Subject: Small radio-controlled supply carrier

Hello,

Our supply teams carry water, spares and ammunition by hand over the last few kilometres. We want a four-wheeled, battery-electric ground robot, driven by radio, that takes 150 kg forward and brings loads back. We would take 300 a year. Each may cost about EUR 9,000 to build, and we cannot pay for large tooling before the first batch.

It should reach 10 km/h on the level, run for two hours on a charge and turn on the spot. Fully loaded it must climb a 20 degree slope, and stand there with the power off. We need 130 mm clear under the belly. It works outdoors in rain, dust and mud (IP54), on days of up to 35 °C.

The load space should be at least 800 x 480 mm, with its floor no higher than 550 mm, so that one person can load it from one end or over the sides. Ready to drive, the vehicle may be 1,250 mm long and 950 mm wide over everything. Packed for transport it must stay under 850 mm high. Four people have to lift it empty, so please keep it below 130 kg.

The operator must see ahead and behind, by day and by night. If the radio link is lost, the robot must stop driving and brake within a second. Somebody standing beside it must also be able to stop it by hand. With its main battery dead it must still roll on a tow rope for an hour.

A flat tyre has to be changed in the field without opening the drive to dirt. Our workshop must be able to lift out the main battery without taking off the load bed.

Please tell us what you propose.

Regards,
Supply equipment office

**Design reasoning**

**What the ground asks of each wheel**

I allow 114 kg for the vehicle: hull 29, wheels with drives 36, bed 18, battery 19, electrics 5 and fittings 7. My aim is 100 kg, but I size with the higher figure. With 150 kg on board the weight is 264 x 9.81 = 2,590 N.

A 20 degree slope takes 2,590 x sin 20° = 886 N. Turning on the spot is harder. At a side friction of 1.0 the tyres resist with 2,590 N x 0.315 m = 816 N m. At half the 700 mm track that needs 2,330 N of drive, or 111 N m at each of four 380 mm wheels. I set each drive at 60 N m lasting and 120 N m peak.

**No steering, no springs**

Steered front wheels would spare the tyres. But to turn on the spot, about the middle of the rear axle, they must swing some 60 degrees. A tyre turned that far reaches about 174 mm to each side of its centre. Within the 950 mm allowed, two of them leave at most 950 - 4 x 174 = 254 mm for the hull between them, half of the 510 it has, and knuckles and a steering drive would add to the price. So the wheels are fixed and the two sides run at different speeds.

Springs would add arms, dampers and moving cables at every corner, against the price. The cost of a rigid frame is that on rough ground two diagonal wheels may carry everything, 1,295 N each. That becomes the load case for axles and bearings.

**Getting 120 N m into a 6 inch rim**

Two motors in the hull, with chains, would each have to turn a whole side: 222 N m, or 4.4 kN of pull on a 100 mm sprocket. They would also take the bays over the axles, and one failure would stop a side. A gearless hub motor fails on size. The 98 x 26 mm stator gives 6 N m, so 60 N m at that diameter needs a stack about 260 mm long in a 122 mm wheel.

Each wheel therefore has a hub motor with one stage of stepped planets: (54/27) x (99/18) = 11 to 1. At 95 per cent efficiency, 6 N m becomes 63 at the wheel, and the 14 N m peak becomes 146, which the controller limits to 120. At 1,600 rpm the wheel turns at 145 rpm, or 10.4 km/h. The 750 W motor cannot hold full rated torque at top speed, so steep climbs on soft ground are slower.

**An axle that stands still**

The axle is hardened and tempered 42CrMo4, 25 mm across with a 15.1 mm bore for the leads. With two wheels carrying and full side grip, the moment at the clamp is 1,295 x (104 + 190) mm = 381 N m. Divided by a section modulus of 1,330 mm³ that is 286 MPa, where this steel yields at about 750. Fatigue at the clamp's edge, where the axle frets, has still to be worked out before release.

The wheel runs on a 6205 and a 6202, 124 mm apart, with the tyre's middle between them. The 6202 sees up to 2.8 kN against a static rating of about 3.7 kN, which is the smaller margin of the two. Shocks aren't in that load; should they add a third, the boss needs a larger bearing.

A slit 6061 clamp grips the axle, and a wear-steel plate holds its flats against twist. Because the axle never turns, no lead twists. The price of the bore is a wall of only 1.3 mm at the thread relief, so the locknut is tightened to just 60 N m.

**Heat, brake and dirt inside the hub**

At rated torque I estimate up to 105 W of loss and about 1 K/W to the air: a rise of some 100 K, or 135 to 140 °C on a 35 °C day. Class H windings allow 180. A copper liner in the axle leads heat to the clamp and hull, and the rotor's drum and end bell are anodised black to shed the rest.

A spring-applied 10 N m brake acts on the rotor, so the gears make it 110 N m at the wheel. Drum, bell and sealed bearings keep grease off it. A double-lip seal behind a labyrinth keeps mud out of the wheel.

**A tyre that comes off a closed drive**

The outer rim flange is a loose ring on an O-ring, held by a wire lock ring. With the air out, the ring is pushed 2.5 mm inward, the wire comes out, and flange and tyre slide off. The gear case stays shut.

**Steel hull, bolted bed**

An aluminium hull would be lighter, but steel already keeps the vehicle below 130 kg, and it is cheaper to buy and weld. The hull is 2 mm S235, with 10 mm doublers at the axles and two crossmembers that tie the axle mounts together.

The bed is 25 mm round tube for rails and hoops, over four 30 x 20 x 1.5 tubes. Should the whole 1,500 N lie across one of these, the moment over its 532 mm span is 1,500 x 532 / 8 = 100 N m, or about 150 MPa at a screw hole. The same load on a single point there would double that, past the steel's 235 MPa yield, so heavy items must be spread. Unless the customer agrees to that, these tubes need a thicker wall. The front hoop is a hinged gate, held shut by two spring bolts, and swings down against the nose.

**Processes for 300 a year**

Pressed panels would need the tooling that the customer won't fund. Sheet parts are laser-cut and folded, tubes sawn or bent, and the frames welded. The hub shell is the exception: 1,200 a year, each otherwise cut from a 7.7 kg billet (172 mm across, 123 long). It is gravity die-cast in A356 and then turned. Gears are case-hardened 16MnCr5. Motors, brakes, bearings, tyres, battery, motor controllers and radios are bought.

**Power and stopping**

The battery holds 51.2 V x 45 Ah = 2,304 Wh, and two hours at 900 W use 1,800. Four motor controllers are screwed to the hull's sides, which cool them.

The stop button and a 0.5 s watchdog sit in series with the supply to contactor and brakes, so either stops the robot without the processor. For towing, a key switch feeds the brakes from a 3 Ah standby pack. Four brakes at 6 W draw 1.9 A, which gives about 1.6 hours.

**Building and servicing it**

Each drive is built on the bench, pushed through the hull's side into its clamp and connected by one plug. The wired bed goes on with eight bolts and one plug. Power plate, electronics tray and battery then go in from above, followed by lid, deck and, last, tyres.

To change the battery, the deck and lid slide out forward. The 260 mm battery lifts through the 290 mm gap between the middle cross tubes.

**Check against the brief**

- Payload 150 kg: met by calculation for a load at rest, centred and spread over the bed. Shocks on rough ground to be tested.
- 10 km/h: 10.0 at the 140 rpm set for the wheels, with no margin. The motor's 1,600 rpm allows 4 per cent more, to make up for the tyres' squash; to be tested loaded.
- Two hours: energy suffices at 900 W; consumption to be tested.
- Climbing 20°: met on force, 1,263 N lasting against 886, which leaves 377 N for soft ground. Heat to be tested.
- Holding 20° unpowered: met, 2,316 N of braking against 886.
- Turning on the spot: by calculation 111 of 120 N m on even ground, a thin margin on an assumed grip; to be tested with full load on dry, hard ground. With all the weight on two diagonal wheels and full side grip, each would need 222 N m: missed there. Larger drives are needed before release, unless the customer agrees that the robot may drive on to where all four wheels carry, and turn there. At 11 to 1 and 95 per cent, 222 N m takes a motor of 21 N m peak instead of 14. That motor, with gears and controllers to match, has still to be worked out; the model has the 120 N m drives.
- Belly clearance: met, 150 mm where 130 is asked. The hub collars beside the tyres hang lower, at 109 mm.
- IP54 and 35 °C: to be tested.
- Load space: met, 917 mm between the hoops and 535 mm between the gate's hinges, for 800 x 480. Floor at 459 mm, below the 550 set. One person can load through the front gate or over the side rails, 589 mm high.
- Length and width: met, about 1,100 mm with the right aerial leaning back as set, and 824 mm; 1,250 and 950 are allowed.
- Transport height: met, 721 mm with aerials folded, under the limit of 850.
- Mass: met by estimate, about 114 kg of at most 130, or 28.5 for each of four people; to be weighed.
- Sight: a camera and lamp at each end, but their field of view and the lamps' reach by night aren't shown yet, and have to be tested.
- Link loss: the watchdog opens after 0.5 s, which leaves as much again for radio and brakes. The whole chain is to be tested.
- Hand stop: missed from the front and the right, where the operator has to stop it by radio; met only at the rear left corner. A second stop button must go on the front right corner before release, in series with the first. Its sealed housing and the way for its lead have still to be worked out: three leads already fill the 8 mm grommets between the bed's rear housings, and a fourth of 4.5 mm, like the first button's, doesn't fit. The model has only the rear left button.
- Towing dead: met, about 1.6 hours from a full standby pack, for the one hour needed.
- Tyre change: met as drawn, since the gear case stays shut. Freeing and seating the beads with field tools is to be tested.
- Battery change: met only for the bed's frame, which stays in place. Its floor has to come out, though, and floor and lid together have 46 screws. The customer has still to say whether that will do; if not, floor and lid each need a hatch over the battery, as the floor covers the lid's screws.
- EUR 9,000: not costed. Steel sheet without press tools, four identical drives, no steering or springs, and one casting serve it.
- No large tooling before the first batch: not shown. The hub shell's casting die has to be quoted; if it is too dear, the first shells must be cut from billet.

design.py (build123d, millimetres) builds the pieces and their assembly, and ends with product, the parts list, where each made piece names the folder of its shop programs. Its other words: bodies: what moves as one, the first standing still; joins: how the copies of a body hold; joints: a tree, each at 0 in the pose drawn; stops: copies that meet at the end of a range; couples: gears, screws, belts and cables; rolls: how it runs on the floor; cables: drawn only; order: each copy with the way it comes from, and how far; show: about six seconds of the product at work; along: threaded on before the wire is fixed; carries: the load of its use; yearly: how many are made in a year; spec: the ratings, loads, sizes and flows of such a product; drives: what moves each axis; tools: tool points with their payload. Part 1 of 4:

FILE: design.py
"""Four-wheeled skid-steer logistics robot: welded hull, railed bed, four geared hub drives.

X points forward, Y left, Z up; the origin is on the ground amid the wheels.
"""

from functools import cache
from math import acos, cos, degrees, pi, radians, sin, sqrt, tan

from build123d import *


# ---------------------------------------------------------------- chassis
WHEELBASE, TRACK = 630, 700
TYRE_D, TYRE_W = 380, 122
AXLE_X, AXLE_Z = WHEELBASE / 2, TYRE_D / 2
STATIONS = {"front left": (1, 1), "front right": (1, -1), "rear right": (-1, -1), "rear left": (-1, 1)}
SIDES = {"right": -1, "left": 1}
CLEAR = {3: 3.4, 4: 4.5, 5: 5.5, 6: 6.6, 8: 9}  # clearance holes, ISO 273 medium
PITCH = {3: 0.5, 4: 0.7, 5: 0.8, 6: 1, 8: 1.25, 12: 1.75, 16: 1.5, 20: 1.5, 22: 1.5}
STANDOFF_D, RIVET_NUT_D, RIVET_HOLE, M16_HOLE = 4.2, {5: 7, 6: 9}, 4.1, 16.4
WELD_NUTS = {5: (10, 4, 7), 8: (14, 6.5, 10.5)}  # DIN 929: across flats, height, and the hole for the collar
SHEET, THIN, PLATE = 2, 1.5, 10  # sheet is bent at an inside radius of one thickness
FIT_UP = 0.2  # gap left where pieces are welded

# ---------------------------------------------------------------- hull
HULL_Y, HULL_LOW, HULL_HIGH = 255, 150, 425
NOSE_X, TAIL_X, FLOOR_X = 483, -497, 380
NOSE = [(FLOOR_X, 245), (425, 290), (NOSE_X, HULL_HIGH)]
TAIL = [(TAIL_X, HULL_HIGH), (-450, 290), (-FLOOR_X, 220)]
INSIDE_Y, FLOOR_Z, TOP_Z = HULL_Y - SHEET, HULL_LOW + SHEET, HULL_HIGH + SHEET
TOP_LIP = 3
HATCH, LID, HATCH_CORNER = (850, 450), (894, 492), 40
LID_SCREWS = [*((x, s * 236) for x in range(-360, 361, 80) for s in (-1, 1)), *((s * 436, y) for y in range(-160, 161, 80) for s in (-1, 1)),
              *((sx * 413, sy * 213) for sx, sy in STATIONS.values())]
GASKET, GASKET_SQUEEZED, LID_NUT_HEAD = 3, 2, 10  # the lid seats on the heads of its nuts
LID_Z = TOP_Z + GASKET_SQUEEZED
BULKHEAD_X, BULKHEAD_TOP, BULKHEAD_FLANGE = 252, 262, 28
ANGLE, ANGLE_T = 20, 3
TRAY_RAIL, TRAY_RAIL_L = (20, 4), 195
TRAY_Z = BULKHEAD_TOP + TRAY_RAIL[1]
TRAY_RAIL_ENDS = [FLOOR_X + BULKHEAD_TOP - knee - SHEET * sqrt(2) for _, knee in (NOSE[0], TAIL[-1])]  # where they meet the 45 degree slopes of nose and tail
TRAY_SCREW_IN, TRAY_SCREW_Y = (44, 134), 136  # from those ends
EYE_D, EYE_HOLE, EYE_T, EYE_Z = 36, 22, 8, 324
EYE_Y = HULL_Y - EYE_T / 2  # in line with the hull's side, which takes the pull
CONDUIT_X, GROMMET_HOLE = -472, 12
BED_SOCKET, BED_GLAND = (-403, 384), (-483, 360)  # x and z on the hull's left side, and x and y in the left housing's floor
PANEL_HOLE, SWITCH_X, SOCKET_X, VENT_Z = 22.5, 35, -35, 348  # 22 mm panel devices and the vent, inside the side boxes

# ---------------------------------------------------------------- axle mount
AXLE_D, AXLE_FLATS, AXLE_THREAD, AXLE_BORE = 25, 20, 20, 15.1
LINER_D, LINER_BORE, LINER_Z, LINER_SLOT = 15, 10, -45, 9.5
MOUNT, MOUNT_BOLTS, PILOT_D, PILOT_L = (98, 62), (80, 44), 32, 3
CLAMP_L, CLAMP_SLIT, PINCH_X, PINCH_Z = 31, 1.5, 22, (7, 21)
TORQUE_T = 10
PLUG_D, PLUG_L, PLUG_COLLAR, ELBOW_Z, ELBOW_H = 16, 12, (17.5, 2), -98, 24  # the motor's connector: its thread and collar, and the outlet of its angled socket

# ---------------------------------------------------------------- hub drive; z runs outward from the hull's side
WHEEL_Z = TRACK / 2 - HULL_Y
BEAD_D, FLANGE_D, RIM_W, FLANGE_T = 152, 172, 92, 6  # 6 inch bead seat
RIM_IN, RIM_OUT = WHEEL_Z - RIM_W / 2, WHEEL_Z + RIM_W / 2
DISH_D, DISH_Z, STEP_D, STEP_Z, BOSS_D, BOSS_Z = 145, 131, 120, 141, 60, 153
BEAD_TAPER, HUMP_D, BARREL_D, BARREL_END = 5, 151, 148, 117  # the contour of a tubeless rim
NECK_D, LOCK_Z, LOCK_WIRE, UNLOCK = 140, 128, 2, 2.5  # the rim ring's seat, its lock ring
VALVE_R, VALVE_H, VALVE_TAPPED, VALVE_ANGLES = 65, 25, 6.5, (0, -35, -5, 0)
KNOBS, KNOB_H, KNOB_ROWS, KNOB_STEP, TYRE_WALL, BEAD_W, TYRE_RIB = 28, 5, 9, 14, 6, 14, (256, 4, 1)  # the rib on each sidewall: diameter, width, height
BEARINGS = {"6205": (25, 33.6, 52, 15), "6202": (15, 21.4, 35, 11), "6804": (20, 23.8, 32, 7), "6807": (35, 38.5, 47, 7)}
SHELL_Z, SHELL_BORE, COLLAR_D, HUB_SCREW_R, HUB_SCREWS, HUB_THREAD_L = 30, 139, 162, 75.5, 6, 13.5
COVER_Z, COVER_BOSS_D, COVER_WALL_Z, COVER_BORE, SPIGOT_L = 1, 62, 26, 129, 8
HUB_RING, RIM_SEAL, GROOVE_W, GROOVE_DEPTH = (135, 2.5), (NECK_D, 2.5), 3.2, 2  # O-rings, bore and cord
SEAL, SEAL_Z, SLINGER = (35, 47, 7), 2.5, (56, 2)  # DIN 3760 AS
INNER_BEARING_Z, BELL_BEARING_Z, ROTOR_BEARING_Z, OUTER_BEARING_Z = 11, 30.5, 83, 136.5
BORE_CLIP, SHAFT_CLIP = (55, 2, 4.5), (14.3, 1, 2.2)  # DIN 472 52 and DIN 471 15: groove, thickness, width
AXLE_END, SEAT_D, SEAT_END, SHOULDER_D, HEX_D, HEX_AF = -79, 30, 80, 23.5, 18, 16
CLAMP_Z = -SHEET - PLATE - CLAMP_L
LEAD_SLOT = (51.5, 66.5, 12)  # from, to, width
KEY, KEY_Z, KEY_DEPTH = (8, 7, 36), 59, 4  # DIN 6885 A
BRAKE_Z, BRAKE_D, BRAKE_L, DISC_Z, DISC_T, LUG_D = 38, 100, 19, 50.5, 3.5, 8
STATOR_Z, STATOR_D, STATOR_BORE, STACK, END_TURNS, AIR_GAP, YOKE_D = 64.5, 98, 56, 26, 5, 0.5, 111
SLOTS, POLES = 24, 28  # the poles are narrow, so that the thin yoke carries their flux
DRUM_Z, DRUM_D, DRUM_BORE, MOUTH_D, NOSE_D, WEB_Z, WEB_T = 36, 116, 112, 124, 40, 97, 2
BELL_T, BELL_SCREW_R, BELL_SCREWS, BELL_THREAD_L = 2.5, 59, 6, 7
# The sun drives three planet wheels, whose pinions drive the ring: 11 to 1. Pinion and ring have shifted teeth.
MODULE, SUN, PLANET, PINION, RING, SHIFT, BACKLASH, PRESSURE_ANGLE = 1, 27, 54, 18, 99, 0.5, 0.08, 20
SUN_Z, SUN_END, SUN_BORE, SUN_STEP_D, PINION_STEP_D = 91.5, 112.2, 19, 27.6, 19
SUN_HUB_D, SUN_HUB_END, SUN_SPACER = 37, 103, (18.1, 24, 12)
SUN_PLAY, PINION_PLAY = (0.3, 0.16), (0.04, 0.02)  # in their splines: over the tips, and between the flanks
PLANET_Z, PLANET_W, PLANET_HOLES = 104.5, 6, (9, 17.5, 6)  # the holes: diameter, radius, number
RING_Z, RING_W, RING_D, RING_FLANGE, RING_SCREW_R, RING_THREAD_L = 111.5, 12, 110, (130, 4), 59.5, 9.5
PLANET_R, PLANET_ANGLES = MODULE * (SUN + PLANET) / 2, (90, 210, 330)
CAGE, CAGE_SHORT = (8, 11, 10), 0.4  # needle cage K 8 x 11 x 10, and how far such a cage is under its nominal width
THRUST, END_PLAY, PIN_L = (14, 0.3), 0.2, 30
RACE_D = CAGE[1] + 0.02  # the pinion's bore, ground to H6: it leaves the needles their play on a dowel, which is m6
CARRIER_T, CARRIER_HUB_D, ARM_T, CHEEK_T, CHEEK_BORE, SPACER_D, SPACER_R = 10, 28, 5.5, 4, 40, 14, 29
PIN_PRESS, STATOR_PRESS, SEAL_PRESS, BEAD_PRESS, SLIP = 0.03, 0.06, 0.2, 3.2, 0.04
# Outer rings that turn under load are tight. The wheel's keep their grip in aluminium up to 85 C; the rotor's, which run hotter, are bonded.
SEATS = {size: BEARINGS[size][2] + fit for size, fit in {"6205": -0.04, "6202": -0.025, "6804": 0.03, "6807": 0.03}.items()}
JOURNALS = {size: bore - 0.02 for size, (bore, *_) in BEARINGS.items()}  # the inner rings stand still, and slide on

# ---------------------------------------------------------------- bed
TUBE_D, TUBE_WALL, TUBE_BEND, BEARER_WALL = 25, 1.2, 50, 1.5
BAR = (30, 20)  # rectangular tube of posts and cross tubes
COPE, COPE_D = 8.5, TUBE_D + 0.2  # from a round tube's axis to the lips of a coped end
RAIL_Y, RAIL_LOW, RAIL_HIGH, RAIL_END_Y = 375, 447, 576, 298
FRONT_X, REAR_X, CROSS_X, POST_X = 470, -475, 160, 352
FRAME_TOP = RAIL_LOW + BAR[1] / 2
FOOT, FOOT_Y, FOOT_REACH, FOOT_MIDDLE = (52, 32), 266, 26, 15
LUG, LUG_T = 22, 8
BEARERS = [(FRONT_X, -1), (CROSS_X, 1), (-CROSS_X, -1), (REAR_X, 1)]  # each cross tube, and the way its feet point
DECK_Y, WING_Y, DECK_LIP, DECK_SCREW_Y = 266, 273, 20, (-180, 0, 180)  # the deck passes between the gate's hinges
STRINGER, STRINGER_L, STRINGER_RIVETS, STRINGER_Y, WING_FLANGE = 20, 277, 261, (-238, -80, 80, 238), 20
TAB, TAB_T, TAB_HOLE = (44, 48), 4, 20
TAB_X = [x + way * (BAR[0] + TAB[0]) / 2 for x, way in ((-POST_X, 1), (0, -1), (POST_X, -1))]  # each against a post
HOOP_Y, HOOP_H, CROSSBAR_H = 282, 250, 118
GATE_X, GATE_Z = FRONT_X + (BAR[1] - TUBE_D) / 2, FRAME_TOP + THIN  # shut, it stands on the front tube
HINGE_D, HINGE_L, HINGE_PIN, HINGE_REACH = 12, 30, 6, 7
GATE_FACE = FRONT_X + BAR[1] / 2
GATE_PIVOT = (GATE_FACE + HINGE_REACH, 472)
BOLT_D, BOLT_Z, BOLT_REACH, BOLT_THROW, BOLT_CASE_L, KEEPER_T = 8, 556, 10, 18, 46, 6
GUSSET, GUSSET_T = (20, 16), 4  # under the gate's crossbar, behind each bolt's case
HOUSING, HOUSING_X = (69, 90, 154), -433
HOUSING_Y, HOUSING_Z = RAIL_END_Y + HOUSING[1] / 2, (RAIL_LOW + RAIL_HIGH) / 2
HOUSING_FLOOR, HOUSING_TOP, HOUSING_BACK, HOUSING_SIDE = HOUSING_Z - HOUSING[2] / 2, HOUSING_Z + HOUSING[2] / 2, HOUSING_X - HOUSING[0], RAIL_END_Y + HOUSING[1]
DRAIN_D = 4  # in each housing's floor
EARTH_SCREW = (-489, 552)  # on each housing's outer side
HOOD, HOOD_X, HOOD_CUT, HOOD_BASE_T = (122, 70, 85), 338, (14, 20), 2
HOOD_Y, HOOD_Z, HOOD_FRAME_X = -RAIL_Y + HOOD[1] / 2, RAIL_HIGH + TUBE_D / 2 + HOOD_BASE_T, 403
HOOD_POST = (362, -316)
LEAD_X, LEAD_LEAN, LEAD_HOLE = 376, 35, 8  # where the front eyes' lead leaves the rail under the hood
FRAME_T, FRAME_LUG, FRAME_SCREW, WINDOW_T = 4, 13, 7, 3
PANE_GASKET, PANE_GAP, BOOT, BOOT_SQUEEZED = 2, 1.4, (30, 6, 18.5), 4.4  # foam, each as cut and as squeezed; the boot's bore is stretched over its lens
EYE_L, LENS, EYE_SCREWS = HOUSING[0] - THIN + PANE_GAP - BOOT_SQUEEZED, (20, 3.5), 18
CAMERA, LAMP = (30, 30, EYE_L), (30, 24, EYE_L)
FRONT_EYES, REAR_EYES = (-344, 649, 614), (-345, 540, 495)  # y, then the height of camera and lamp
ANTENNA_X, ANTENNA_Y, ANTENNA_PIVOT, ANTENNA_LEAN, COAX_X, COAX_Y = -486, 370, 22, {"right": 7, "left": 1}, -457, 325
MAST_D, MAST_L, WHIP_L, STUB_L = 20, 500, 340, 46
ANTENNA_PLATE = (30, 83.6, 4)

# ---------------------------------------------------------------- side boxes
BOX, BOX_Z, BOX_BOLTS = (209, 156, 128), 312, (164, 112)
DOOR_GAP, DOOR_LIP, DOOR_HINGE_X, DOOR_TAB = 1, 12, 66, 4
DOOR_Z = BOX[2] + FIT_UP + THIN  # the door's face, from the hull's side
DOOR_PIVOT = (-BOX[1] / 2 - HINGE_REACH, DOOR_Z - THIN - HINGE_REACH)
LATCH_PIVOT, LATCH_RIVETS, LATCH_SWING = (BOX[1] / 2 + 8, DOOR_Z + 6), (28, 48), 7

# ---------------------------------------------------------------- electrics
BATTERY, BATTERY_Z = (260, 400, 200), FLOOR_Z + BAR[1]  # it lies across on two tubes, clear of the floor, and lifts out between the bed's cross tubes
BATTERY_TUBE_X, BATTERY_TUBE_L = 132, 2 * INSIDE_Y
GUIDE, GUIDE_T, GUIDE_FLARE, GUIDE_PLAY, GUIDE_Y = (30, 14), 3, (10, 16), 1, 150
PAD_T, PAD_SQUEEZED = 3, 2
BATTERY_BAR_Z, BATTERY_ROD_X, BATTERY_ROD_IN = BATTERY_Z + BATTERY[2] + PAD_SQUEEZED, BATTERY[0] / 2 + 7, 11.5
BATTERY_BAR_L, BATTERY_ROD_L = 2 * BATTERY_ROD_X + 14, 230
PACK, PACK_Z, PACK_SCREWS = (140, 56, 30), 267, [(-40, 0), (40, 0)]  # the standby pack, which frees the brakes
DRIVER, DRIVER_X, DRIVER_Z, DRIVER_SCREWS = (100, 60, 32), 172, 300, [(-40, 0), (40, 0)]
THERMAL_PAD, THERMAL_GAP = 0.5, 0.4
POWER_PLATE, POWER_X, FOOT_T = (132, 288, 10), TRAY_RAIL_ENDS[0] - sum(TRAY_SCREW_IN) / 2, 6
POWER_Z = TRAY_Z + POWER_PLATE[2]
# Each part of the power plate: its y, and the distance between its two screws.
POWER = {"Main fuse": (-113, 88), "Contactor": (-68, 76), "Precharge relay": (-31, 56), "Fuse block": (18, 104), "Shunt": (108, 88)}
BUSBAR, BUSBAR_Y, BUSBAR_WAYS, BUSBAR_FIXINGS = (120, 20, 6), 74, range(-39, 40, 13), (-53, 53)
TERMINAL_T, TERMINAL_REACH, TERMINAL_H, WASHER_T = 2, 10, 16, 1
CLIP_X, CLIP_Z, CLIP_BORE, CLIP_REACH, CLIP_RINGS = (-245, -95, 95, 245), 383, 20, 20, {"power": -12, "signal": 12}
TRAY, TRAY_X, BOBBIN = (144, 288), -333, (15, 15)
SHELF_Z = TRAY_Z + BOBBIN[1] + SHEET
# Each unit on the tray: its place and its size.
UNITS = {"Converter": ((-28, -88), (74, 70, 32)), "Watchdog relay": ((42, -88), (40, 60, 36)), "Control radio": ((-28, 88), (76, 60, 24)),
         "Video transmitter": ((42, 104), (44, 36, 20)), "Inertial unit": ((42, 62), (36, 26, 14))}
BOARD, BOARD_T, BOARD_CORNER, STANDOFF = (124, 92), 1.6, 3, 10
BOARD_SCREWS = [(-57, -41), (-57, 41), (57, -41), (57, 41), (-5, -14), (-22, 14)]
BOARD_Z = SHELF_Z + STANDOFF
SOCKETS = {"supply": (-43, -32), "stop": (-28, -32), "watchdog": (-12, -32), "contactor": (4, -32), "front lamp": (16, -32), "rear lamp": (28, -32), "video": (40, -32),
           "brake 1": (-47, 32), "brake 2": (-38, 32), "brake 3": (-29, 32), "brake 4": (-20, 32), "tow": (-7, 32), "precharge": (6.5, 32), "radio": (18, 32), "can": (38, 32),
           "brake stop": (-30, 22)}

LOW = (Align.CENTER, Align.CENTER, Align.MIN)
HIGH = (Align.CENTER, Align.CENTER, Align.MAX)


# ================================================================ sketches and features that several pieces share
def outline(points, radii=0):
    """A closed polygon; radii rounds all corners, or each by its own."""
    radii = radii if isinstance(radii, list) else [radii] * len(points)
    with BuildSketch() as sketch:
        with BuildLine():
            Polyline(points, close=True)
        make_face()
        for point, radius in zip(points, radii):
            if radius:
                fillet(sketch.vertices().sort_by_distance((*point, 0))[0], radius)
    return sketch.sketch


def bent(points, t):
    """The section of a bent sheet: points follow one skin, and the metal lies to their left."""
    line = [Vector(p) for p in points]
    ways = [(b - a).normalized() for a, b in zip(line, line[1:])]
    left = [Vector(-w.Y, w.X) for w in ways]
    across = [left[0], *((a + b) / (1 + a.dot(b)) for a, b in zip(left, left[1:])), left[-1]]
    other = [tuple(p + n * t)[:2] for p, n in zip(line, across)]
    radii = [2 * t if a.cross(b).Z > 0 else t for a, b in zip(ways, ways[1:])]
    return outline([*points, *other[::-1]], [0, *radii, 0, 0, *(3 * t - r for r in radii[::-1]), 0])


def turned(points, radii=0):
    """Half the section of a round piece, from (diameter, z) points, ready to revolve about Z."""
    return Plane.XZ * outline([(d / 2, z) for d, z in points], radii)


def folded_tray(length, width, depth, t):
    """A base on z = 0 with four walls that meet corner to corner."""
    with BuildPart() as tray:
        Box(length - 4 * t, width - 4 * t, t, align=LOW)
        for angle, reach, span in ((0, length, width), (90, width, length), (180, length, width), (270, width, length)):
            plane = Plane.XZ.rotated((0, 0, angle))
            extrude(plane * bent([(reach / 2 - 3 * t, 0), (reach / 2, 0), (reach / 2, depth)], t), span / 2 - 2 * t, both=True)
            with PolarLocations(reach / 2 - t / 2, 1, angle), Locations((0, 0, 2 * t)):
                Box(t, span - 2 * t - 2 * FIT_UP, depth - 2 * t, align=LOW)
    return tray.part


def cut_corners(size, corner):
    with BuildSketch() as sketch:
        Rectangle(*size)
        chamfer(sketch.vertices(), corner)
    return sketch.sketch


def grid(size):
    return [(sx * size[0] / 2, sy * size[1] / 2) for sx in (-1, 1) for sy in (-1, 1)]


def polar(radius, angle):
    return radius * cos(radians(angle)), radius * sin(radians(angle))


def teeth(count, shift=0, addendum=1.1, dedendum=1.25, backlash=BACKLASH):
    """An involute wheel with a tooth on +X; its tips reach past the turned blank."""
    pitch = MODULE * count / 2
    base, middle = pitch * cos(radians(PRESSURE_ANGLE)), pitch + shift * MODULE
    tip, root = middle + addendum * MODULE, middle - dedendum * MODULE
    thick = MODULE * (pi / 2 + 2 * shift * tan(radians(PRESSURE_ANGLE))) - backlash
    involute = lambda r: tan(acos(base / r)) - acos(base / r)
    half = lambda r: degrees(thick / 2 / pitch + involute(pitch) - involute(max(r, base)))
    rising, falling = ([polar(r, side * half(r)) for r in (root, middle, tip)] for side in (-1, 1))
    with BuildLine() as tooth:
        ThreePointArc(*rising)
        Line(rising[2], falling[2])
        ThreePointArc(*falling[::-1])
        Line(falling[0], polar(root, 360 / count - half(root)))
    return Face(Wire([edge.rotate(Axis.Z, 360 * k / count) for k in range(count) for edge in tooth.edges()]))


def gear_d(count, shift=0, way=1):
    """The diameter over a wheel's tips; with way -1, the bore of an inside gear or a spline."""
    return MODULE * (count + 2 * shift + 2 * way)


def spline_sketch(count, step_d, play, shift=0):
    """The hole that takes a gear's stepped teeth."""
    with BuildSketch() as sketch:
        add(teeth(count, shift, backlash=BACKLASH - play[1]))
        Circle((step_d + play[0]) / 2, mode=Mode.INTERSECT)
        Circle(gear_d(count, shift, -1) / 2)
    return sketch.sketch


def coped_bar(length, ends, wall=TUBE_WALL, size=BAR):
    """Rectangular tube along Z from 0 to length; at each z of ends a round tube crosses along X."""
    with BuildPart() as bar:
        with BuildSketch():
            RectangleRounded(*size, 2 * wall)
            RectangleRounded(size[0] - 2 * wall, size[1] - 2 * wall, wall, mode=Mode.SUBTRACT)
        extrude(amount=length)
        for z in ends:
            with Locations((0, 0, z)):
                Cylinder(COPE_D / 2, 2 * size[0], rotation=(0, 90, 0), mode=Mode.SUBTRACT)
    return bar.part


def angle_bar(length):
    with BuildPart() as bar:
        extrude(outline([(0, 0), (ANGLE, 0), (ANGLE, ANGLE_T), (ANGLE_T, ANGLE_T), (ANGLE_T, ANGLE), (0, ANGLE)]), length / 2, both=True)
    return bar.part


def ring(bore, outside, z0, z1):
    with BuildPart() as part:
        revolve(turned([(bore, z0), (outside, z0), (outside, z1), (bore, z1)]), Axis.Z)
    return part.part


# ================================================================ hull
HULL_LINE = [*TAIL, (-FLOOR_X, HULL_LOW), (FLOOR_X, HULL_LOW), *NOSE]


def along(a, b, z):
    """The point at height z on the line from a to b."""
    return a[0] + (b[0] - a[0]) * (z - a[1]) / (b[1] - a[1]), z


def make_hull_belly():
    """Tail, floor and nose in one strip."""
    line = [along(*TAIL[:2], HULL_HIGH - 0.9), *HULL_LINE[1:-1], along(*NOSE[1:], HULL_HIGH - 0.9)]
    with BuildPart() as belly:
        extrude(Plane.XZ * bent(line, SHEET), INSIDE_Y, both=True)
    return belly.part


def hull_side(left):
    """Drawn flat, with Y for the height."""
    with BuildPart() as side:
        with BuildSketch():
            add(outline(HULL_LINE, [0, 2 * SHEET, SHEET, 2 * SHEET, 2 * SHEET, SHEET, 2 * SHEET, 0]))
            with Locations((-AXLE_X, AXLE_Z), (AXLE_X, AXLE_Z)):
                Circle((AXLE_D + 0.6) / 2, mode=Mode.SUBTRACT)
            with Locations((0, BOX_Z)), Locations(grid(BOX_BOLTS)):
                Circle(CLEAR[8] / 2, mode=Mode.SUBTRACT)
            with Locations((-DRIVER_X, DRIVER_Z), (DRIVER_X, DRIVER_Z)), Locations(DRIVER_SCREWS):
                Circle(CLEAR[5] / 2, mode=Mode.SUBTRACT)
            with Locations([(x, BOX_Z) for x in (SWITCH_X, SOCKET_X)]):
                Circle(PANEL_HOLE / 2, mode=Mode.SUBTRACT)
            if left:
                with Locations((0, VENT_Z)):
                    Circle(M16_HOLE / 2, mode=Mode.SUBTRACT)
                with Locations((0, PACK_Z)), Locations(PACK_SCREWS):
                    Circle(CLEAR[5] / 2, mode=Mode.SUBTRACT)
                with Locations(BED_SOCKET):
                    Circle(PANEL_HOLE / 2, mode=Mode.SUBTRACT)
        extrude(amount=SHEET)
    return side.part


def make_right_hull_side():
    return hull_side(False)


def make_left_hull_side():
    return hull_side(True)


BED_BOLTS = [(x + way * FOOT_REACH, s * FOOT_Y) for x, way in BEARERS for s in (-1, 1)]


def hatch_sketch():
    """The opening, notched for a driver on the axle clamps."""
    with BuildSketch() as sketch:
        add(cut_corners(HATCH, HATCH_CORNER))
        with Locations([(sx * AXLE_X - sy * PINCH_X, sy * HATCH[1] / 2) for sx, sy in STATIONS.values()]):
            SlotOverall(24, 8, rotation=90)
    return sketch.sketch


def make_hull_top():
    """The hatch flange; its ears carry the bed."""
    with BuildPart() as top:
        with BuildSketch():
            with Locations(((NOSE_X + TAIL_X) / 2, 0)):
                Rectangle(NOSE_X - TAIL_X, 2 * (HULL_Y + TOP_LIP))
            with Locations([(x + way * FOOT_MIDDLE, 0) for x, way in BEARERS]):
                RectangleRounded(FOOT[0], 2 * FOOT_Y + FOOT[1] + 4, 4)
            add(hatch_sketch(), mode=Mode.SUBTRACT)
            with Locations(LID_SCREWS):
                Circle(RIVET_NUT_D[5] / 2, mode=Mode.SUBTRACT)
            with Locations(BED_BOLTS):
                Circle(CLEAR[8] / 2, mode=Mode.SUBTRACT)
        extrude(amount=SHEET)
    return top.part


def make_bed_lug():
    """Welded into the corner of side and ear; a bolt of the bed goes into it."""
    with BuildPart() as lug:
        Box(LUG, LUG, LUG_T, align=LOW)
        Hole(8 / 2)  # M8
    return lug.part


def lid_sketch(holes):
    with BuildSketch() as sketch:
        add(cut_corners(LID, HATCH_CORNER + 12))
        with Locations(LID_SCREWS):
            Circle(holes / 2, mode=Mode.SUBTRACT)
    return sketch.sketch


def make_lid():
    """Slides out forward beneath the bed's tubes."""
    with BuildPart() as lid:
        extrude(lid_sketch(CLEAR[6]), THIN)
    return lid.part


def make_lid_gasket():
    """Closed-cell EPDM, self-adhesive."""
    with BuildPart() as gasket:
        extrude(lid_sketch(LID_NUT_HEAD + 1), GASKET)
        extrude(hatch_sketch(), GASKET, mode=Mode.SUBTRACT)
    return gasket.part


def make_crossmember():
    """Ties the two axle mounts beside it together, and carries the tray rails."""
    high = BULKHEAD_TOP - FLOOR_Z
    with BuildPart() as member:
        extrude(Plane.XZ * bent([(BULKHEAD_FLANGE, high), (0, high), (0, 0)], SHEET), INSIDE_Y - FIT_UP, both=True)
        with BuildSketch(Plane.YZ):
            with Locations((0, high / 2 - 3)), GridLocations(120, 0, 4, 1):
                SlotOverall(100, 72)
        extrude(amount=SHEET, mode=Mode.SUBTRACT)
    return member.part


def make_axle_doubler():
    """A lobe round each bolt; its arms reach crossmember and end wall, and its legs the floor."""
    with BuildPart() as doubler:
        with BuildSketch():
            RectangleRounded(*MOUNT, (MOUNT[0] - MOUNT_BOLTS[0]) / 2)
            with Locations((0, -MOUNT[1] / 2 - 19), (0, MOUNT[1] / 2 + 19)):
                Circle(28, mode=Mode.SUBTRACT)
            with Locations((-MOUNT[0] / 2, 0), (MOUNT[0] / 2, 0)):
                SlotOverall(48, 20, mode=Mode.SUBTRACT)
            with Locations((0, MOUNT_BOLTS[1] / 2)):
                Rectangle(2 * (AXLE_X - BULKHEAD_X), 14)
            with Locations([(s * MOUNT_BOLTS[0] / 2, FLOOR_Z - AXLE_Z) for s in (-1, 1)]):
                Rectangle(18, 16, align=(Align.CENTER, Align.MIN))
            Circle((PILOT_D + 0.4) / 2, mode=Mode.SUBTRACT)
        extrude(amount=PLATE)
        with Locations(grid(MOUNT_BOLTS)):
            Hole(8 / 2)  # M8
    return doubler.part


BATTERY_TUBE_HOLE = (BATTERY_ROD_X - BATTERY_TUBE_X, BAR[1] / 2, BATTERY_TUBE_L / 2)


def make_battery_tube():
    """Runs from side to side: it stiffens the floor, and takes a stone's blow past the battery."""
    with BuildPart() as tube:
        add(coped_bar(BATTERY_TUBE_L, (), BEARER_WALL))
        with Locations(Location(BATTERY_TUBE_HOLE, (-90, 0, 0))):
            Hole(RIVET_NUT_D[6] / 2, 2 * BEARER_WALL)
    return tube.part


def make_battery_guide():
    """Stands on a battery tube with its face on x = 0; its flare leads the battery down."""
    with BuildPart() as guide:
        extrude(Plane.XZ * bent([(GUIDE_FLARE[0], GUIDE[1] + GUIDE_FLARE[1]), (0, GUIDE[1]), (0, 0)], GUIDE_T), GUIDE[0] / 2, both=True)
    return guide.part


TRAY_RAIL_HOLES = [(-x, 0, TRAY_RAIL[1] / 2) for x in TRAY_SCREW_IN]


def make_tray_rail():
    """Flat bar, which leaves the tray free to sway. One end lies on a crossmember; the other, at x = 0, is mitred to the hull's slope."""
    wide, thick = TRAY_RAIL
    with BuildPart() as rail:
        extrude(Plane.XZ * outline([(-TRAY_RAIL_L, -thick / 2), (0, -thick / 2), (thick, thick / 2), (-TRAY_RAIL_L, thick / 2)]), wide / 2, both=True)
        with Locations(TRAY_RAIL_HOLES):
            Hole(WELD_NUTS[5][2] / 2)
    return rail.part


def make_tow_eye():
    """Its foot, on x = 0, is welded to the hull."""
    with BuildPart() as eye:
        with BuildSketch():
            Rectangle(EYE_D / 2, 30, align=(Align.MIN, Align.CENTER))
            with Locations((EYE_D / 2 + 1, 0)):
                Circle(EYE_D / 2)
                Circle(EYE_HOLE / 2, mode=Mode.SUBTRACT)
        extrude(amount=EYE_T / 2, both=True)
    return eye.part


SOLID_BOLTS, JAW_BOLTS = grid(MOUNT_BOLTS)[:2], grid(MOUNT_BOLTS)[2:]


def make_axle_clamp():
    """A slit block with a pilot. Two screws hold its solid side to the doubler; two across the slit draw it onto the axle."""
    with BuildPart() as clamp:
        Box(*MOUNT, CLAMP_L, align=LOW)
        Cylinder(PILOT_D / 2, CLAMP_L + PILOT_L, align=LOW)
        Hole(AXLE_D / 2)
        chamfer([edge for edge in clamp.edges().filter_by(GeomType.CIRCLE) if edge.center().Z != CLAMP_L], 0.5)
        with Locations(grid(MOUNT_BOLTS)):
            Hole(CLEAR[8] / 2)
        Box(MOUNT[0], CLAMP_SLIT, CLAMP_L + PILOT_L, align=(Align.MIN, Align.CENTER, Align.MIN), mode=Mode.SUBTRACT)
        with Locations([Location((PINCH_X, 0, z), (-90, 0, 0)) for z in PINCH_Z]):
            Cylinder(CLEAR[8] / 2, MOUNT[1], align=LOW, mode=Mode.SUBTRACT)
            Cylinder(8 / 2, MOUNT[1], align=HIGH, mode=Mode.SUBTRACT)  # M8
    return clamp.part


def make_torque_plate():
    """Holds the axle by its flats. Its two screws go through the clamp's jaws, and are made tight last."""
    x, y = MOUNT[0] / 2, MOUNT[1] / 2
    with BuildPart() as plate:
        with BuildSketch():
            add(outline([(-20, -18), (x, -y - 2), (x, -12), (24, -8), (24, 8), (x, 12), (x, y + 2), (-20, 18)], [14, 7, 6, 5, 5, 6, 7, 14]))
            with Locations(JAW_BOLTS):
                Circle(CLEAR[8] / 2, mode=Mode.SUBTRACT)
        extrude(amount=TORQUE_T)
        with BuildSketch():
            Circle((AXLE_D + 0.6) / 2)
            Rectangle(2 * AXLE_D, AXLE_FLATS + 0.3, mode=Mode.INTERSECT)
        extrude(amount=TORQUE_T, mode=Mode.SUBTRACT)
    return plate.part


# ================================================================ hub drive
BRAKE_END, STATOR_END, WEB_END, PLANET_END, RING_END = BRAKE_Z + BRAKE_L, STATOR_Z + STACK, WEB_Z + WEB_T, PLANET_Z + PLANET_W, RING_Z + RING_W
PINION_END = PLANET_Z + 2 * CAGE[2]
CARRIER_Z, CHEEK_END = PINION_END + THRUST[1], PLANET_Z - THRUST[1] - END_PLAY
CHEEK_Z, ARM_END = CHEEK_END - CHEEK_T, CARRIER_Z + ARM_T
CARRIER_END, RING_SEAT_Z = CARRIER_Z + CARRIER_T, RING_Z + RING_FLANGE[1]
INNER_BEARING_END, ROTOR_BEARING_END, AXLE_TIP = (z + BEARINGS[size][3] for z, size in ((INNER_BEARING_Z, "6205"), (ROTOR_BEARING_Z, "6804"), (OUTER_BEARING_Z, "6202")))
AXLE_SHOULDER = CLAMP_Z - TORQUE_T + 1
BORE_END, RELIEF = SEAT_END - 2, (AXLE_THREAD - 2.3, AXLE_SHOULDER - 3, AXLE_SHOULDER)
CLIP_GROOVE = (SHAFT_CLIP[0], CARRIER_END, CARRIER_END + SHAFT_CLIP[1] + 0.1)
AXLE_INBOARD = [(AXLE_THREAD - 2, AXLE_END), (AXLE_THREAD, AXLE_END + 1), (AXLE_THREAD, AXLE_SHOULDER), (AXLE_D - 1.6, AXLE_SHOULDER), (JOURNALS["6205"], AXLE_SHOULDER + 0.8),
                (JOURNALS["6205"], INNER_BEARING_END), (33, INNER_BEARING_END), (JOURNALS["6807"], INNER_BEARING_END + 2), (JOURNALS["6807"], BRAKE_Z)]
AXLE_OUTBOARD = [(14, AXLE_TIP), (JOURNALS["6202"], AXLE_TIP - 1), (JOURNALS["6202"], CARRIER_END), (HEX_D, CARRIER_END - 1.5), (HEX_D, ROTOR_BEARING_END + 1),
                 (19, ROTOR_BEARING_END + 1), (JOURNALS["6804"], ROTOR_BEARING_END + 0.5), (JOURNALS["6804"], ROTOR_BEARING_Z), (SHOULDER_D, ROTOR_BEARING_Z), (SHOULDER_D, SEAT_END),
                 (SEAT_D - 1, SEAT_END), (SEAT_D, SEAT_END - 0.5), (SEAT_D, BRAKE_Z)]


def make_axle():
    """Stands still. The motor's leads come in by the slot, and run down the bore to a plug. Its collar locates the main bearing; the boss bearing floats."""
    bore = [(0, AXLE_TIP), (0, BORE_END + AXLE_BORE / 2 * tan(radians(20))), (AXLE_BORE, BORE_END), (AXLE_BORE, AXLE_END + 0.4), (AXLE_BORE + 0.8, AXLE_END)]
    with BuildPart() as axle:
        revolve(turned([*AXLE_INBOARD, *AXLE_OUTBOARD[::-1], *bore]), Axis.Z)
        for root, z0, z1 in (RELIEF, CLIP_GROOVE):
            add(ring(root, AXLE_D, z0, z1), mode=Mode.SUBTRACT)
        with BuildSketch(Plane.XY.offset(CARRIER_Z)):
            Circle(HEX_D)
            RegularPolygon(HEX_AF / 2, 6, major_radius=False, mode=Mode.SUBTRACT)
        extrude(amount=CARRIER_T, mode=Mode.SUBTRACT)
        with Locations([(0, s * (AXLE_FLATS + 10) / 2, AXLE_SHOULDER) for s in (-1, 1)]):
            Box(AXLE_D, 10, TORQUE_T + 1, align=LOW, mode=Mode.SUBTRACT)
        with BuildSketch(Plane.XZ):
            with Locations((0, (LEAD_SLOT[0] + LEAD_SLOT[1]) / 2)):
                SlotOverall(LEAD_SLOT[1] - LEAD_SLOT[0], LEAD_SLOT[2] - 1, rotation=90)
        extrude(amount=-SEAT_D, mode=Mode.SUBTRACT)
        with BuildSketch(Plane.XZ.offset(SEAT_D / 2 - KEY_DEPTH)):
            with Locations((0, KEY_Z)):
                SlotOverall(KEY[2], KEY[0], rotation=90)
        extrude(amount=KEY[1], mode=Mode.SUBTRACT)
    return axle.part


# At the rated torque a hub loses 85 to 105 W. Half leaves by liner, clamp and hull (2.1 K/W), the rest by the black drum and the shell (1.8 K/W): the winding rises some 100 K.
def make_axle_liner():
    """A copper tube, bonded into the axle with heat-conducting epoxy: it leads the stator's heat to the clamp. The leads run inside it, in glass-fibre sleeving."""
    with BuildPart() as liner:
        add(ring(LINER_BORE, LINER_D, LINER_Z, BORE_END))
        with BuildSketch(Plane.XZ):
            with Locations((0, (LEAD_SLOT[0] + LEAD_SLOT[1]) / 2)):
                SlotOverall(LEAD_SLOT[1] - LEAD_SLOT[0], LINER_SLOT, rotation=90)
        extrude(amount=-LINER_D, mode=Mode.SUBTRACT)
    return liner.part


SLEEVE_OUTSIDE = [(SEAL[0] - 2, INNER_BEARING_Z), (SEAL[0], INNER_BEARING_Z - 1.5), (SEAL[0], SLINGER[1]), SLINGER, (SLINGER[0], 0)]
SLEEVE_INSIDE = [(29.8, 0), (29.8, 1.6), (AXLE_D + SLIP, 1.6), (AXLE_D + SLIP, INNER_BEARING_Z - 0.5), (AXLE_D + 1, INNER_BEARING_Z)]


def make_seal_sleeve():
    """The lip seal runs on it, behind a flange that makes a labyrinth with the cover; its recess squeezes an O-ring onto axle and hull."""
    with BuildPart() as sleeve:
        revolve(turned([*SLEEVE_OUTSIDE, *SLEEVE_INSIDE]), Axis.Z)
    return sleeve.part


TOE_D, FLANGE_Z, RIM_RING_Z = BEAD_D - 2 * BEAD_W * tan(radians(BEAD_TAPER)), RIM_OUT + FLANGE_T, BARREL_END + UNLOCK


def bead_seat(heel, way):
    """From the barrel over the hump and the tapered seat to the flange's rim; way leads from the heel to the middle of the rim."""
    along_rim = [(BARREL_D, BEAD_W + 7.5), (HUMP_D, BEAD_W + 3), (HUMP_D, BEAD_W + 2), (TOE_D, BEAD_W), (BEAD_D, 0), (FLANGE_D - 2, 0), (FLANGE_D, -1), (FLANGE_D, 1 - FLANGE_T), (FLANGE_D - 2, -FLANGE_T)]
    return [(d, heel + way * z) for d, z in along_rim]


SHELL_FACE = [(0, BOSS_Z), (BOSS_D - 1, BOSS_Z), (BOSS_D + 1, STEP_Z), (STEP_D - 1, STEP_Z), (STEP_D, DISH_Z)]
SHELL_FACE_RADII = [0, 4, 2, 4, 1]
SHELL_BARREL = [(NECK_D - 1.2, DISH_Z), (NECK_D, DISH_Z - 1), (NECK_D, BARREL_END), (BARREL_D - 2, BARREL_END), (BARREL_D, BARREL_END - 2)]
SHELL_COLLAR = [(COLLAR_D - 1, SHELL_Z), (COLLAR_D, SHELL_Z + 0.5), (COLLAR_D, RIM_IN - FLANGE_T)]
SHELL_INSIDE = [(SHELL_BORE + 1.2, SHELL_Z), (SHELL_BORE, SHELL_Z + 1.6), (SHELL_BORE, RING_Z), (RING_FLANGE[0] + 1, RING_Z), (RING_FLANGE[0] + 1, RING_SEAT_Z),
                (RING_D + 1, RING_SEAT_Z), (RING_D, RING_SEAT_Z + 0.5), (RING_D, OUTER_BEARING_Z)]
SHELL_BOSS = [(36, OUTER_BEARING_Z), (SEATS["6202"], OUTER_BEARING_Z + 0.5), (SEATS["6202"], AXLE_TIP), (30, AXLE_TIP), (30, AXLE_TIP + 1.5), (0, AXLE_TIP + 1.5)]
HUB_HOLES, RING_HOLES = ([polar(r, 360 * (k + 0.5) / HUB_SCREWS) for k in range(HUB_SCREWS)] for r in (HUB_SCREW_R, RING_SCREW_R))
AIR_D, AIR_Z = 2.5, BARREL_END + 1.5


def make_hub_shell():
    """Inner rim flange, barrel, stepped centre and gear case in one casting. The tyre goes on over its neck, from outside."""
    with BuildPart() as shell:
        revolve(turned([*SHELL_FACE, *SHELL_BARREL, *bead_seat(RIM_IN, 1), *SHELL_COLLAR[::-1], *SHELL_INSIDE, *SHELL_BOSS], SHELL_FACE_RADII), Axis.Z)
        with Locations((0, 0, LOCK_Z)):
            Torus(NECK_D / 2, (LOCK_WIRE + 0.1) / 2, mode=Mode.SUBTRACT)
        for places, z, d, core, deep in ((HUB_HOLES, SHELL_Z, 5, 4.2, HUB_THREAD_L), (RING_HOLES, RING_SEAT_Z, 4, 3.3, RING_THREAD_L)):
            with Locations([(*p, z) for p in places]):
                Cylinder(d / 2, deep, align=LOW, mode=Mode.SUBTRACT)  # M5 and M4
                Cylinder(core / 2, deep + 1.5, align=LOW, mode=Mode.SUBTRACT)
        with Locations((VALVE_R, 0, DISH_Z)):
            Cylinder(5 / 2, VALVE_TAPPED, align=HIGH, mode=Mode.SUBTRACT)  # M5, for the valve
            Cylinder(4.2 / 2, VALVE_TAPPED + 1.5, align=HIGH, mode=Mode.SUBTRACT)
            Cylinder(AIR_D / 2, DISH_Z - AIR_Z, align=HIGH, mode=Mode.SUBTRACT)
        with Locations((VALVE_R, 0, AIR_Z)):
            Cylinder(AIR_D / 2, BEAD_D / 2, rotation=(0, 90, 0), align=LOW, mode=Mode.SUBTRACT)  # air way into the tyre, between its beads
    return shell.part


GROOVE_Z, COVER_FLOOR_Z, SEAL_END = SHELL_Z + 2.4, SHELL_Z + 0.5, SEAL_Z + SEAL[2]
COVER_OUTSIDE = [(COVER_BOSS_D - 1, COVER_Z), (COVER_BOSS_D, COVER_Z + 0.5), (COVER_BOSS_D, COVER_WALL_Z - 6), (COVER_BOSS_D + 12, COVER_WALL_Z), (COLLAR_D - 1, COVER_WALL_Z), (COLLAR_D, COVER_WALL_Z + 0.5)]
COVER_SPIGOT = [(SHELL_BORE - 1.2, SHELL_Z + SPIGOT_L), (SHELL_BORE - SLIP, SHELL_Z + SPIGOT_L - 1), (SHELL_BORE - SLIP, SHELL_Z), (COLLAR_D - 1, SHELL_Z), (COLLAR_D, SHELL_Z - 0.5)]
COVER_INSIDE = [(COVER_BORE, SHELL_Z + SPIGOT_L), (COVER_BORE, COVER_FLOOR_Z), (53, COVER_FLOOR_Z), (SEATS["6205"], COVER_FLOOR_Z - 0.5), (SEATS["6205"], INNER_BEARING_Z), (44, INNER_BEARING_Z)]
COVER_SEAL_SEAT = [(SLINGER[0] + 1, COVER_Z), (SLINGER[0] + 1, SEAL_Z), (SEAL[1] + 1, SEAL_Z), (SEAL[1], SEAL_Z + 0.8), (SEAL[1], SEAL_END), (44, SEAL_END)]
COVER_CLIP_GROOVE = (BORE_CLIP[0], INNER_BEARING_END, INNER_BEARING_END + BORE_CLIP[1] + 0.15)


def make_hub_cover():
    """Closes the shell toward the hull. It carries the lip seal, and the main bearing between a shoulder and a circlip."""
    with BuildPart() as cover:
        revolve(turned([*COVER_OUTSIDE, *COVER_SPIGOT[::-1], *COVER_INSIDE, *COVER_SEAL_SEAT[::-1]]), Axis.Z)
        add(ring(HUB_RING[0], BEAD_D, GROOVE_Z, GROOVE_Z + GROOVE_W), mode=Mode.SUBTRACT)
        add(ring(SEAL[1], *COVER_CLIP_GROOVE), mode=Mode.SUBTRACT)
        with Locations(HUB_HOLES):
            Hole(CLEAR[5] / 2)
    return cover.part


RIM_BORE, TRAP_D = NECK_D + 0.2, NECK_D + LOCK_WIRE + 0.2
RIM_GROOVE = (NECK_D + 2 * GROOVE_DEPTH, RIM_RING_Z + 2, RIM_RING_Z + 2 + GROOVE_W)
RIM_INSIDE = [(BEAD_D + 5, FLANGE_Z), (BEAD_D + 1, FLANGE_Z - 0.6), (DISH_D + 1, RIM_OUT + 2), (DISH_D, RIM_OUT), (DISH_D, LOCK_Z + 0.8), (TRAP_D, LOCK_Z + 0.8), (TRAP_D, LOCK_Z - 0.3),
              (RIM_BORE, LOCK_Z - 1.3), (RIM_BORE, RIM_RING_Z + 0.5), (RIM_BORE + 1, RIM_RING_Z)]


def make_rim_ring():
    """The outer flange and bead seat. The tyre presses it over the lock ring, which can then not come out."""
    with BuildPart() as rim:
        revolve(turned([*bead_seat(RIM_OUT, -1), *RIM_INSIDE]), Axis.Z)
        add(ring(NECK_D, *RIM_GROOVE), mode=Mode.SUBTRACT)
    return rim.part


KEYWAY_TO, NOTCH_L = SEAT_D / 2 + KEY[1] - KEY_DEPTH + 0.3, STATOR_Z - BRAKE_END + 0.5
STATOR_CARRIER_SEAT = [(STATOR_BORE - 1, STATOR_END), (STATOR_BORE - SLIP, STATOR_END - 0.5), (STATOR_BORE - SLIP, STATOR_Z), (62, STATOR_Z)]
STATOR_CARRIER_HUB = [(43, BRAKE_END), (44, BRAKE_END + 0.5), (44, STATOR_Z - 2), (62, STATOR_Z - 2)]
STATOR_CARRIER_INSIDE = [(46, STATOR_END), (46, SEAT_END), (SEAT_D - STATOR_PRESS, SEAT_END), (SEAT_D - STATOR_PRESS, BRAKE_END + 0.5), (SEAT_D + 1, BRAKE_END)]


def make_stator_carrier():
    with BuildPart() as carrier:
        revolve(turned([*STATOR_CARRIER_SEAT, *STATOR_CARRIER_HUB[::-1], *STATOR_CARRIER_INSIDE[::-1]]), Axis.Z)
        with Locations((0, 0, BRAKE_END)):
            Box(KEY[0], KEYWAY_TO, SEAT_END - BRAKE_END, align=(Align.CENTER, Align.MAX, Align.MIN), mode=Mode.SUBTRACT)
            Box(LEAD_SLOT[2], STATOR_BORE, NOTCH_L, align=(Align.CENTER, Align.MIN, Align.MIN), mode=Mode.SUBTRACT)  # way for the leads
    return carrier.part


YOKE_SEAT, YOKE_STOP_D, LUG_R, LUG_END = YOKE_D + 2 * SLIP, YOKE_D - 4, DRUM_BORE / 2 - 0.5, DISC_Z + DISC_T + 1
DRUM_OUTSIDE = [(SUN_HUB_D - 1, SUN_HUB_END), (SUN_HUB_D, SUN_HUB_END - 0.5), (SUN_HUB_D, WEB_END), (DRUM_D - 2, WEB_END), (DRUM_D, WEB_END - 1), (DRUM_D, LUG_END + 4), (MOUTH_D, LUG_END + 1),
                (MOUTH_D, DRUM_Z)]
DRUM_INSIDE = [(DRUM_BORE + 1, DRUM_Z), (DRUM_BORE, DRUM_Z + 0.5), (DRUM_BORE, STATOR_Z - 1.5), (YOKE_SEAT, STATOR_Z), (YOKE_SEAT, STATOR_END), (YOKE_STOP_D, STATOR_END), (YOKE_STOP_D, WEB_Z),
               (NOSE_D, WEB_Z), (NOSE_D, ROTOR_BEARING_Z)]
DRUM_NOSE = [(33, ROTOR_BEARING_Z), (SEATS["6804"], ROTOR_BEARING_Z + 0.5), (SEATS["6804"], ROTOR_BEARING_END), (28.5, ROTOR_BEARING_END), (28.5, SUN_Z), (gear_d(SUN, 0, -1), SUN_Z), (gear_d(SUN, 0, -1), SUN_HUB_END)]
BELL_HOLES, LUGS = ([polar(r, 360 * (k + shift) / BELL_SCREWS) for k in range(BELL_SCREWS)] for r, shift in ((BELL_SCREW_R, 0.5), (LUG_R, 0)))


def make_rotor_drum():
    """Carries the magnet ring and the sun, and drives the brake's disc. With its bell and two sealed bearings it keeps the gears' grease from brake and motor."""
    with BuildPart() as drum:
        revolve(turned([*DRUM_OUTSIDE, *DRUM_INSIDE, *DRUM_NOSE]), Axis.Z)
        extrude(Plane.XY.offset(SUN_Z) * spline_sketch(SUN, SUN_STEP_D, SUN_PLAY), SUN_HUB_END - SUN_Z, mode=Mode.SUBTRACT)
        with Locations([(*p, DRUM_Z) for p in LUGS]):
            Cylinder(LUG_D / 2, LUG_END - DRUM_Z, align=LOW, mode=Mode.SUBTRACT)
        with Locations([(*p, DRUM_Z) for p in BELL_HOLES]):
            Cylinder(3 / 2, BELL_THREAD_L, align=LOW, mode=Mode.SUBTRACT)  # M3
            Cylinder(2.5 / 2, BELL_THREAD_L + 2, align=LOW, mode=Mode.SUBTRACT)
    return drum.part

BELL_Z, BELL_END = BELL_BEARING_Z - 1, BELL_BEARING_Z + BEARINGS["6807"][3]
BELL_BACK = [(50, BELL_Z), (51, BELL_Z + 0.5), (51, DRUM_Z - BELL_T), (MOUTH_D, DRUM_Z - BELL_T)]
BELL_SPIGOT = [(DRUM_BORE - 0.6, BELL_END), (DRUM_BORE - SLIP, BELL_END - 0.3), (DRUM_BORE - SLIP, DRUM_Z), (MOUTH_D, DRUM_Z)]
BELL_INSIDE = [(48, BELL_END), (SEATS["6807"], BELL_END - 0.5), (SEATS["6807"], BELL_BEARING_Z), (43.5, BELL_BEARING_Z), (43.5, BELL_Z)]


def make_end_bell():
    """Shuts the drum, on flange sealant; its bearing floats on the axle's collar."""
    with BuildPart() as bell:
        revolve(turned([*BELL_BACK, *BELL_SPIGOT[::-1], *BELL_INSIDE]), Axis.Z)
        with Locations(BELL_HOLES):
            Hole(CLEAR[3] / 2)
    return bell.part


# Gears and needle cages are packed with 25 g of lithium EP grease, NLGI 1. The ends of teeth that enter a mesh are chamfered.
SUN_BLANK = [(SUN_STEP_D - 1, SUN_Z), (SUN_STEP_D, SUN_Z + 0.5), (SUN_STEP_D, SUN_HUB_END), (gear_d(SUN), SUN_HUB_END), (gear_d(SUN), SUN_END - 0.5), (gear_d(SUN) - 2, SUN_END)]
PLANET_BLANK = [(gear_d(PLANET) - 2, PLANET_Z), (gear_d(PLANET), PLANET_Z + 0.5), (gear_d(PLANET), PLANET_END)]
PINION_BLANK = [(PINION_STEP_D - 1, PLANET_Z), (PINION_STEP_D, PLANET_Z + 0.5), (PINION_STEP_D, PLANET_END), (gear_d(PINION, SHIFT), PLANET_END), (gear_d(PINION, SHIFT), PINION_END - 0.5),
                (gear_d(PINION, SHIFT) - 2, PINION_END)]
PLANET_HOLE_PLACES = [polar(PLANET_HOLES[1], 360 * k / PLANET_HOLES[2]) for k in range(PLANET_HOLES[2])]


def spur_gear(blank, bore, count, shift=0):
    (_, start), (_, end) = blank[0], blank[-1]
    with BuildPart() as gear:
        revolve(turned([*blank, (bore, end), (bore, start)]), Axis.Z)
        extrude(Plane.XY.offset(start) * teeth(count, shift), end - start, mode=Mode.INTERSECT)
    return gear.part


def make_sun_gear():
    """Floats in the drum's spline, so that the three planets share the load. Its step stops it on the drum, and a bronze spacer on the carrier."""
    with BuildPart() as sun:
        add(spur_gear(SUN_BLANK, SUN_BORE, SUN))
    return sun.part


def make_planet_pinion():
    """Its bore is the needles' race; its stepped teeth carry the planet wheel."""
    with BuildPart() as pinion:
        add(spur_gear(PINION_BLANK, RACE_D, PINION, SHIFT))
    return pinion.part


def make_planet_wheel():
    """Timed on its pinion by the spline's flanks, and caught between the pinion's step and the carrier's cheek. It goes into mesh with one of its holes toward the sun."""
    with BuildPart() as wheel:
        add(spur_gear(PLANET_BLANK, CAGE[1], PLANET))
        extrude(Plane.XY.offset(PLANET_Z) * spline_sketch(PINION, PINION_STEP_D, PINION_PLAY, SHIFT), PLANET_W, mode=Mode.SUBTRACT)
        with Locations([(*p, PLANET_END) for p in PLANET_HOLE_PLACES]):
            Hole(PLANET_HOLES[0] / 2)
    return wheel.part


def ring_sketch():
    return teeth(RING, SHIFT, 1.25, 1.1, -BACKLASH)


RING_BORE, SINK_D = gear_d(RING, SHIFT, -1), 9  # the countersink of ISO 10642 M4
RING_OUTSIDE = [(RING_D - 1, RING_END), (RING_D - 2 * SLIP, RING_END - 0.5), (RING_D - 2 * SLIP, RING_SEAT_Z + 0.45), (RING_D + 0.8, RING_SEAT_Z), (RING_FLANGE[0], RING_SEAT_Z), (RING_FLANGE[0], RING_Z)]
RING_INSIDE = [(RING_BORE + 2, RING_Z), (RING_BORE, RING_Z + 0.5), (RING_BORE, RING_END)]
RING_FLANGE_HOLES = [polar(RING_SCREW_R, 360 * k / HUB_SCREWS) for k in range(HUB_SCREWS)]


def make_ring_gear():
    """Piloted in the shell; six screws through its flange carry the wheel's torque."""
    with BuildPart() as gear:
        revolve(turned([*RING_OUTSIDE, *RING_INSIDE]), Axis.Z)
        extrude(Plane.XY.offset(RING_Z) * ring_sketch(), RING_W, mode=Mode.SUBTRACT)
        with Locations([Location((*p, RING_Z), (180, 0, 0)) for p in RING_FLANGE_HOLES]):
            CounterSinkHole(CLEAR[4] / 2, SINK_D / 2, RING_FLANGE[1], 90)
    return gear.part


PLANETS, SPACERS = ([polar(r, a + turn) for a in PLANET_ANGLES] for r, turn in ((PLANET_R, 0), (SPACER_R, 60)))
PIN_HOLE, SPACER_L = CAGE[0] - PIN_PRESS, CARRIER_Z - CHEEK_END


def carrier_sketch():
    """A corner round each pin and each post; the ring's teeth pass over it."""
    with BuildSketch() as sketch:
        add(outline([p for pair in zip(PLANETS, SPACERS) for p in pair]))
        offset(amount=RING_BORE / 2 - 0.5 - PLANET_R)
    return sketch.sketch


def make_planet_carrier():
    """Stands still on the axle's hexagon, between a shoulder and a circlip. With its posts and its cheek it is a cage that holds each pin at both ends."""
    with BuildPart() as carrier:
        extrude(carrier_sketch(), ARM_T)
        Cylinder(CARRIER_HUB_D / 2, CARRIER_T, align=LOW)
        with BuildSketch():
            RegularPolygon((HEX_AF + SLIP) / 2, 6, major_radius=False)
        extrude(amount=CARRIER_T, mode=Mode.SUBTRACT)
        with Locations(PLANETS):
            Hole(PIN_HOLE / 2)
        with Locations(SPACERS):
            Hole(CLEAR[5] / 2)
    return carrier.part


def make_carrier_cheek():
    """The carrier's inboard side; the sun passes through it."""
    with BuildPart() as cheek:
        extrude(carrier_sketch(), CHEEK_T)
        Hole(CHEEK_BORE / 2)
        with Locations(PLANETS):
            Hole(PIN_HOLE / 2)
        with Locations(SPACERS):
            Hole(5 / 2)  # M5
    return cheek.part


def make_carrier_post():
    """Stands between two planets; its length gives them their end play."""
    with BuildPart() as post:
        Cylinder(SPACER_D / 2, SPACER_L, align=LOW)
        Hole(CLEAR[5] / 2)
    return post.part


def make_planet_pin():
    """A hardened, ground dowel: the needles' inner race."""
    with BuildPart() as pin:
        Cylinder(CAGE[0] / 2, PIN_L)
        chamfer(pin.edges().filter_by(GeomType.CIRCLE), 0.4)
    return pin.part


def make_tyre():
    """Bought, tubeless, with staggered knobs, a ring of shoulder lugs and a rib on each sidewall."""
    half, bead = TYRE_W / 2, (BEAD_D - BEAD_PRESS) / 2
    middle = TYRE_D / 2 - KNOB_H - half
    with BuildPart() as tyre:
        with BuildSketch(Plane.XZ):
            with Locations((middle, 0)):
                Circle(half)
                Circle(half - TYRE_WALL, mode=Mode.SUBTRACT)
            Rectangle(FLANGE_D + 1, TYRE_W, mode=Mode.SUBTRACT)
            with Locations([(bead, s * (RIM_W - BEAD_W) / 2) for s in (-1, 1)]):
                Rectangle(FLANGE_D / 2 - bead + 3, BEAD_W, align=(Align.MIN, Align.CENTER))
            with Locations([(TYRE_RIB[0] / 2, s * (half - TYRE_RIB[2])) for s in (-1, 1)]):
                Circle(TYRE_RIB[1] / 2)
        revolve(axis=Axis.Z)
        blocks = []
        for row in range(-(KNOB_ROWS // 2), KNOB_ROWS // 2 + 1):
            knob = Solid.make_wedge(13, KNOB_H + 2, 17, 1.2, 1.2, 11.8, 15.8, Plane((half - 2.2, 6.5, -8.5), x_dir=(0, -1, 0)))
            blocks += [Rot(0, 0, 360 * (k + row % 2 / 2) / KNOBS) * Pos(middle, 0, 0) * Rot(0, row * KNOB_STEP, 0) * knob for k in range(KNOBS)]
        for side in (-1, 1):
            lug = Solid.make_box(4, 7, 13, Plane((half - 2.2, -3.5, -6.5)))
            blocks += [Rot(0, 0, 180 * (k + 0.5) / KNOBS) * Pos(middle, 0, 0) * Rot(0, side * 72, 0) * lug for k in range(2 * KNOBS)]
        add(blocks)
    return tyre.part


def make_valve():
    """It stands out of the dish far enough for a pump's chuck."""
    with BuildPart() as valve:
        revolve(turned([(2, -5), (5, -5), (5, 0), (7, 0), (7, 12), (7.7, 12), (7.7, VALVE_H - 1), (6, VALVE_H), (0, VALVE_H), (0, VALVE_H - 2), (2, VALVE_H - 2)]), Axis.Z)
    return valve.part
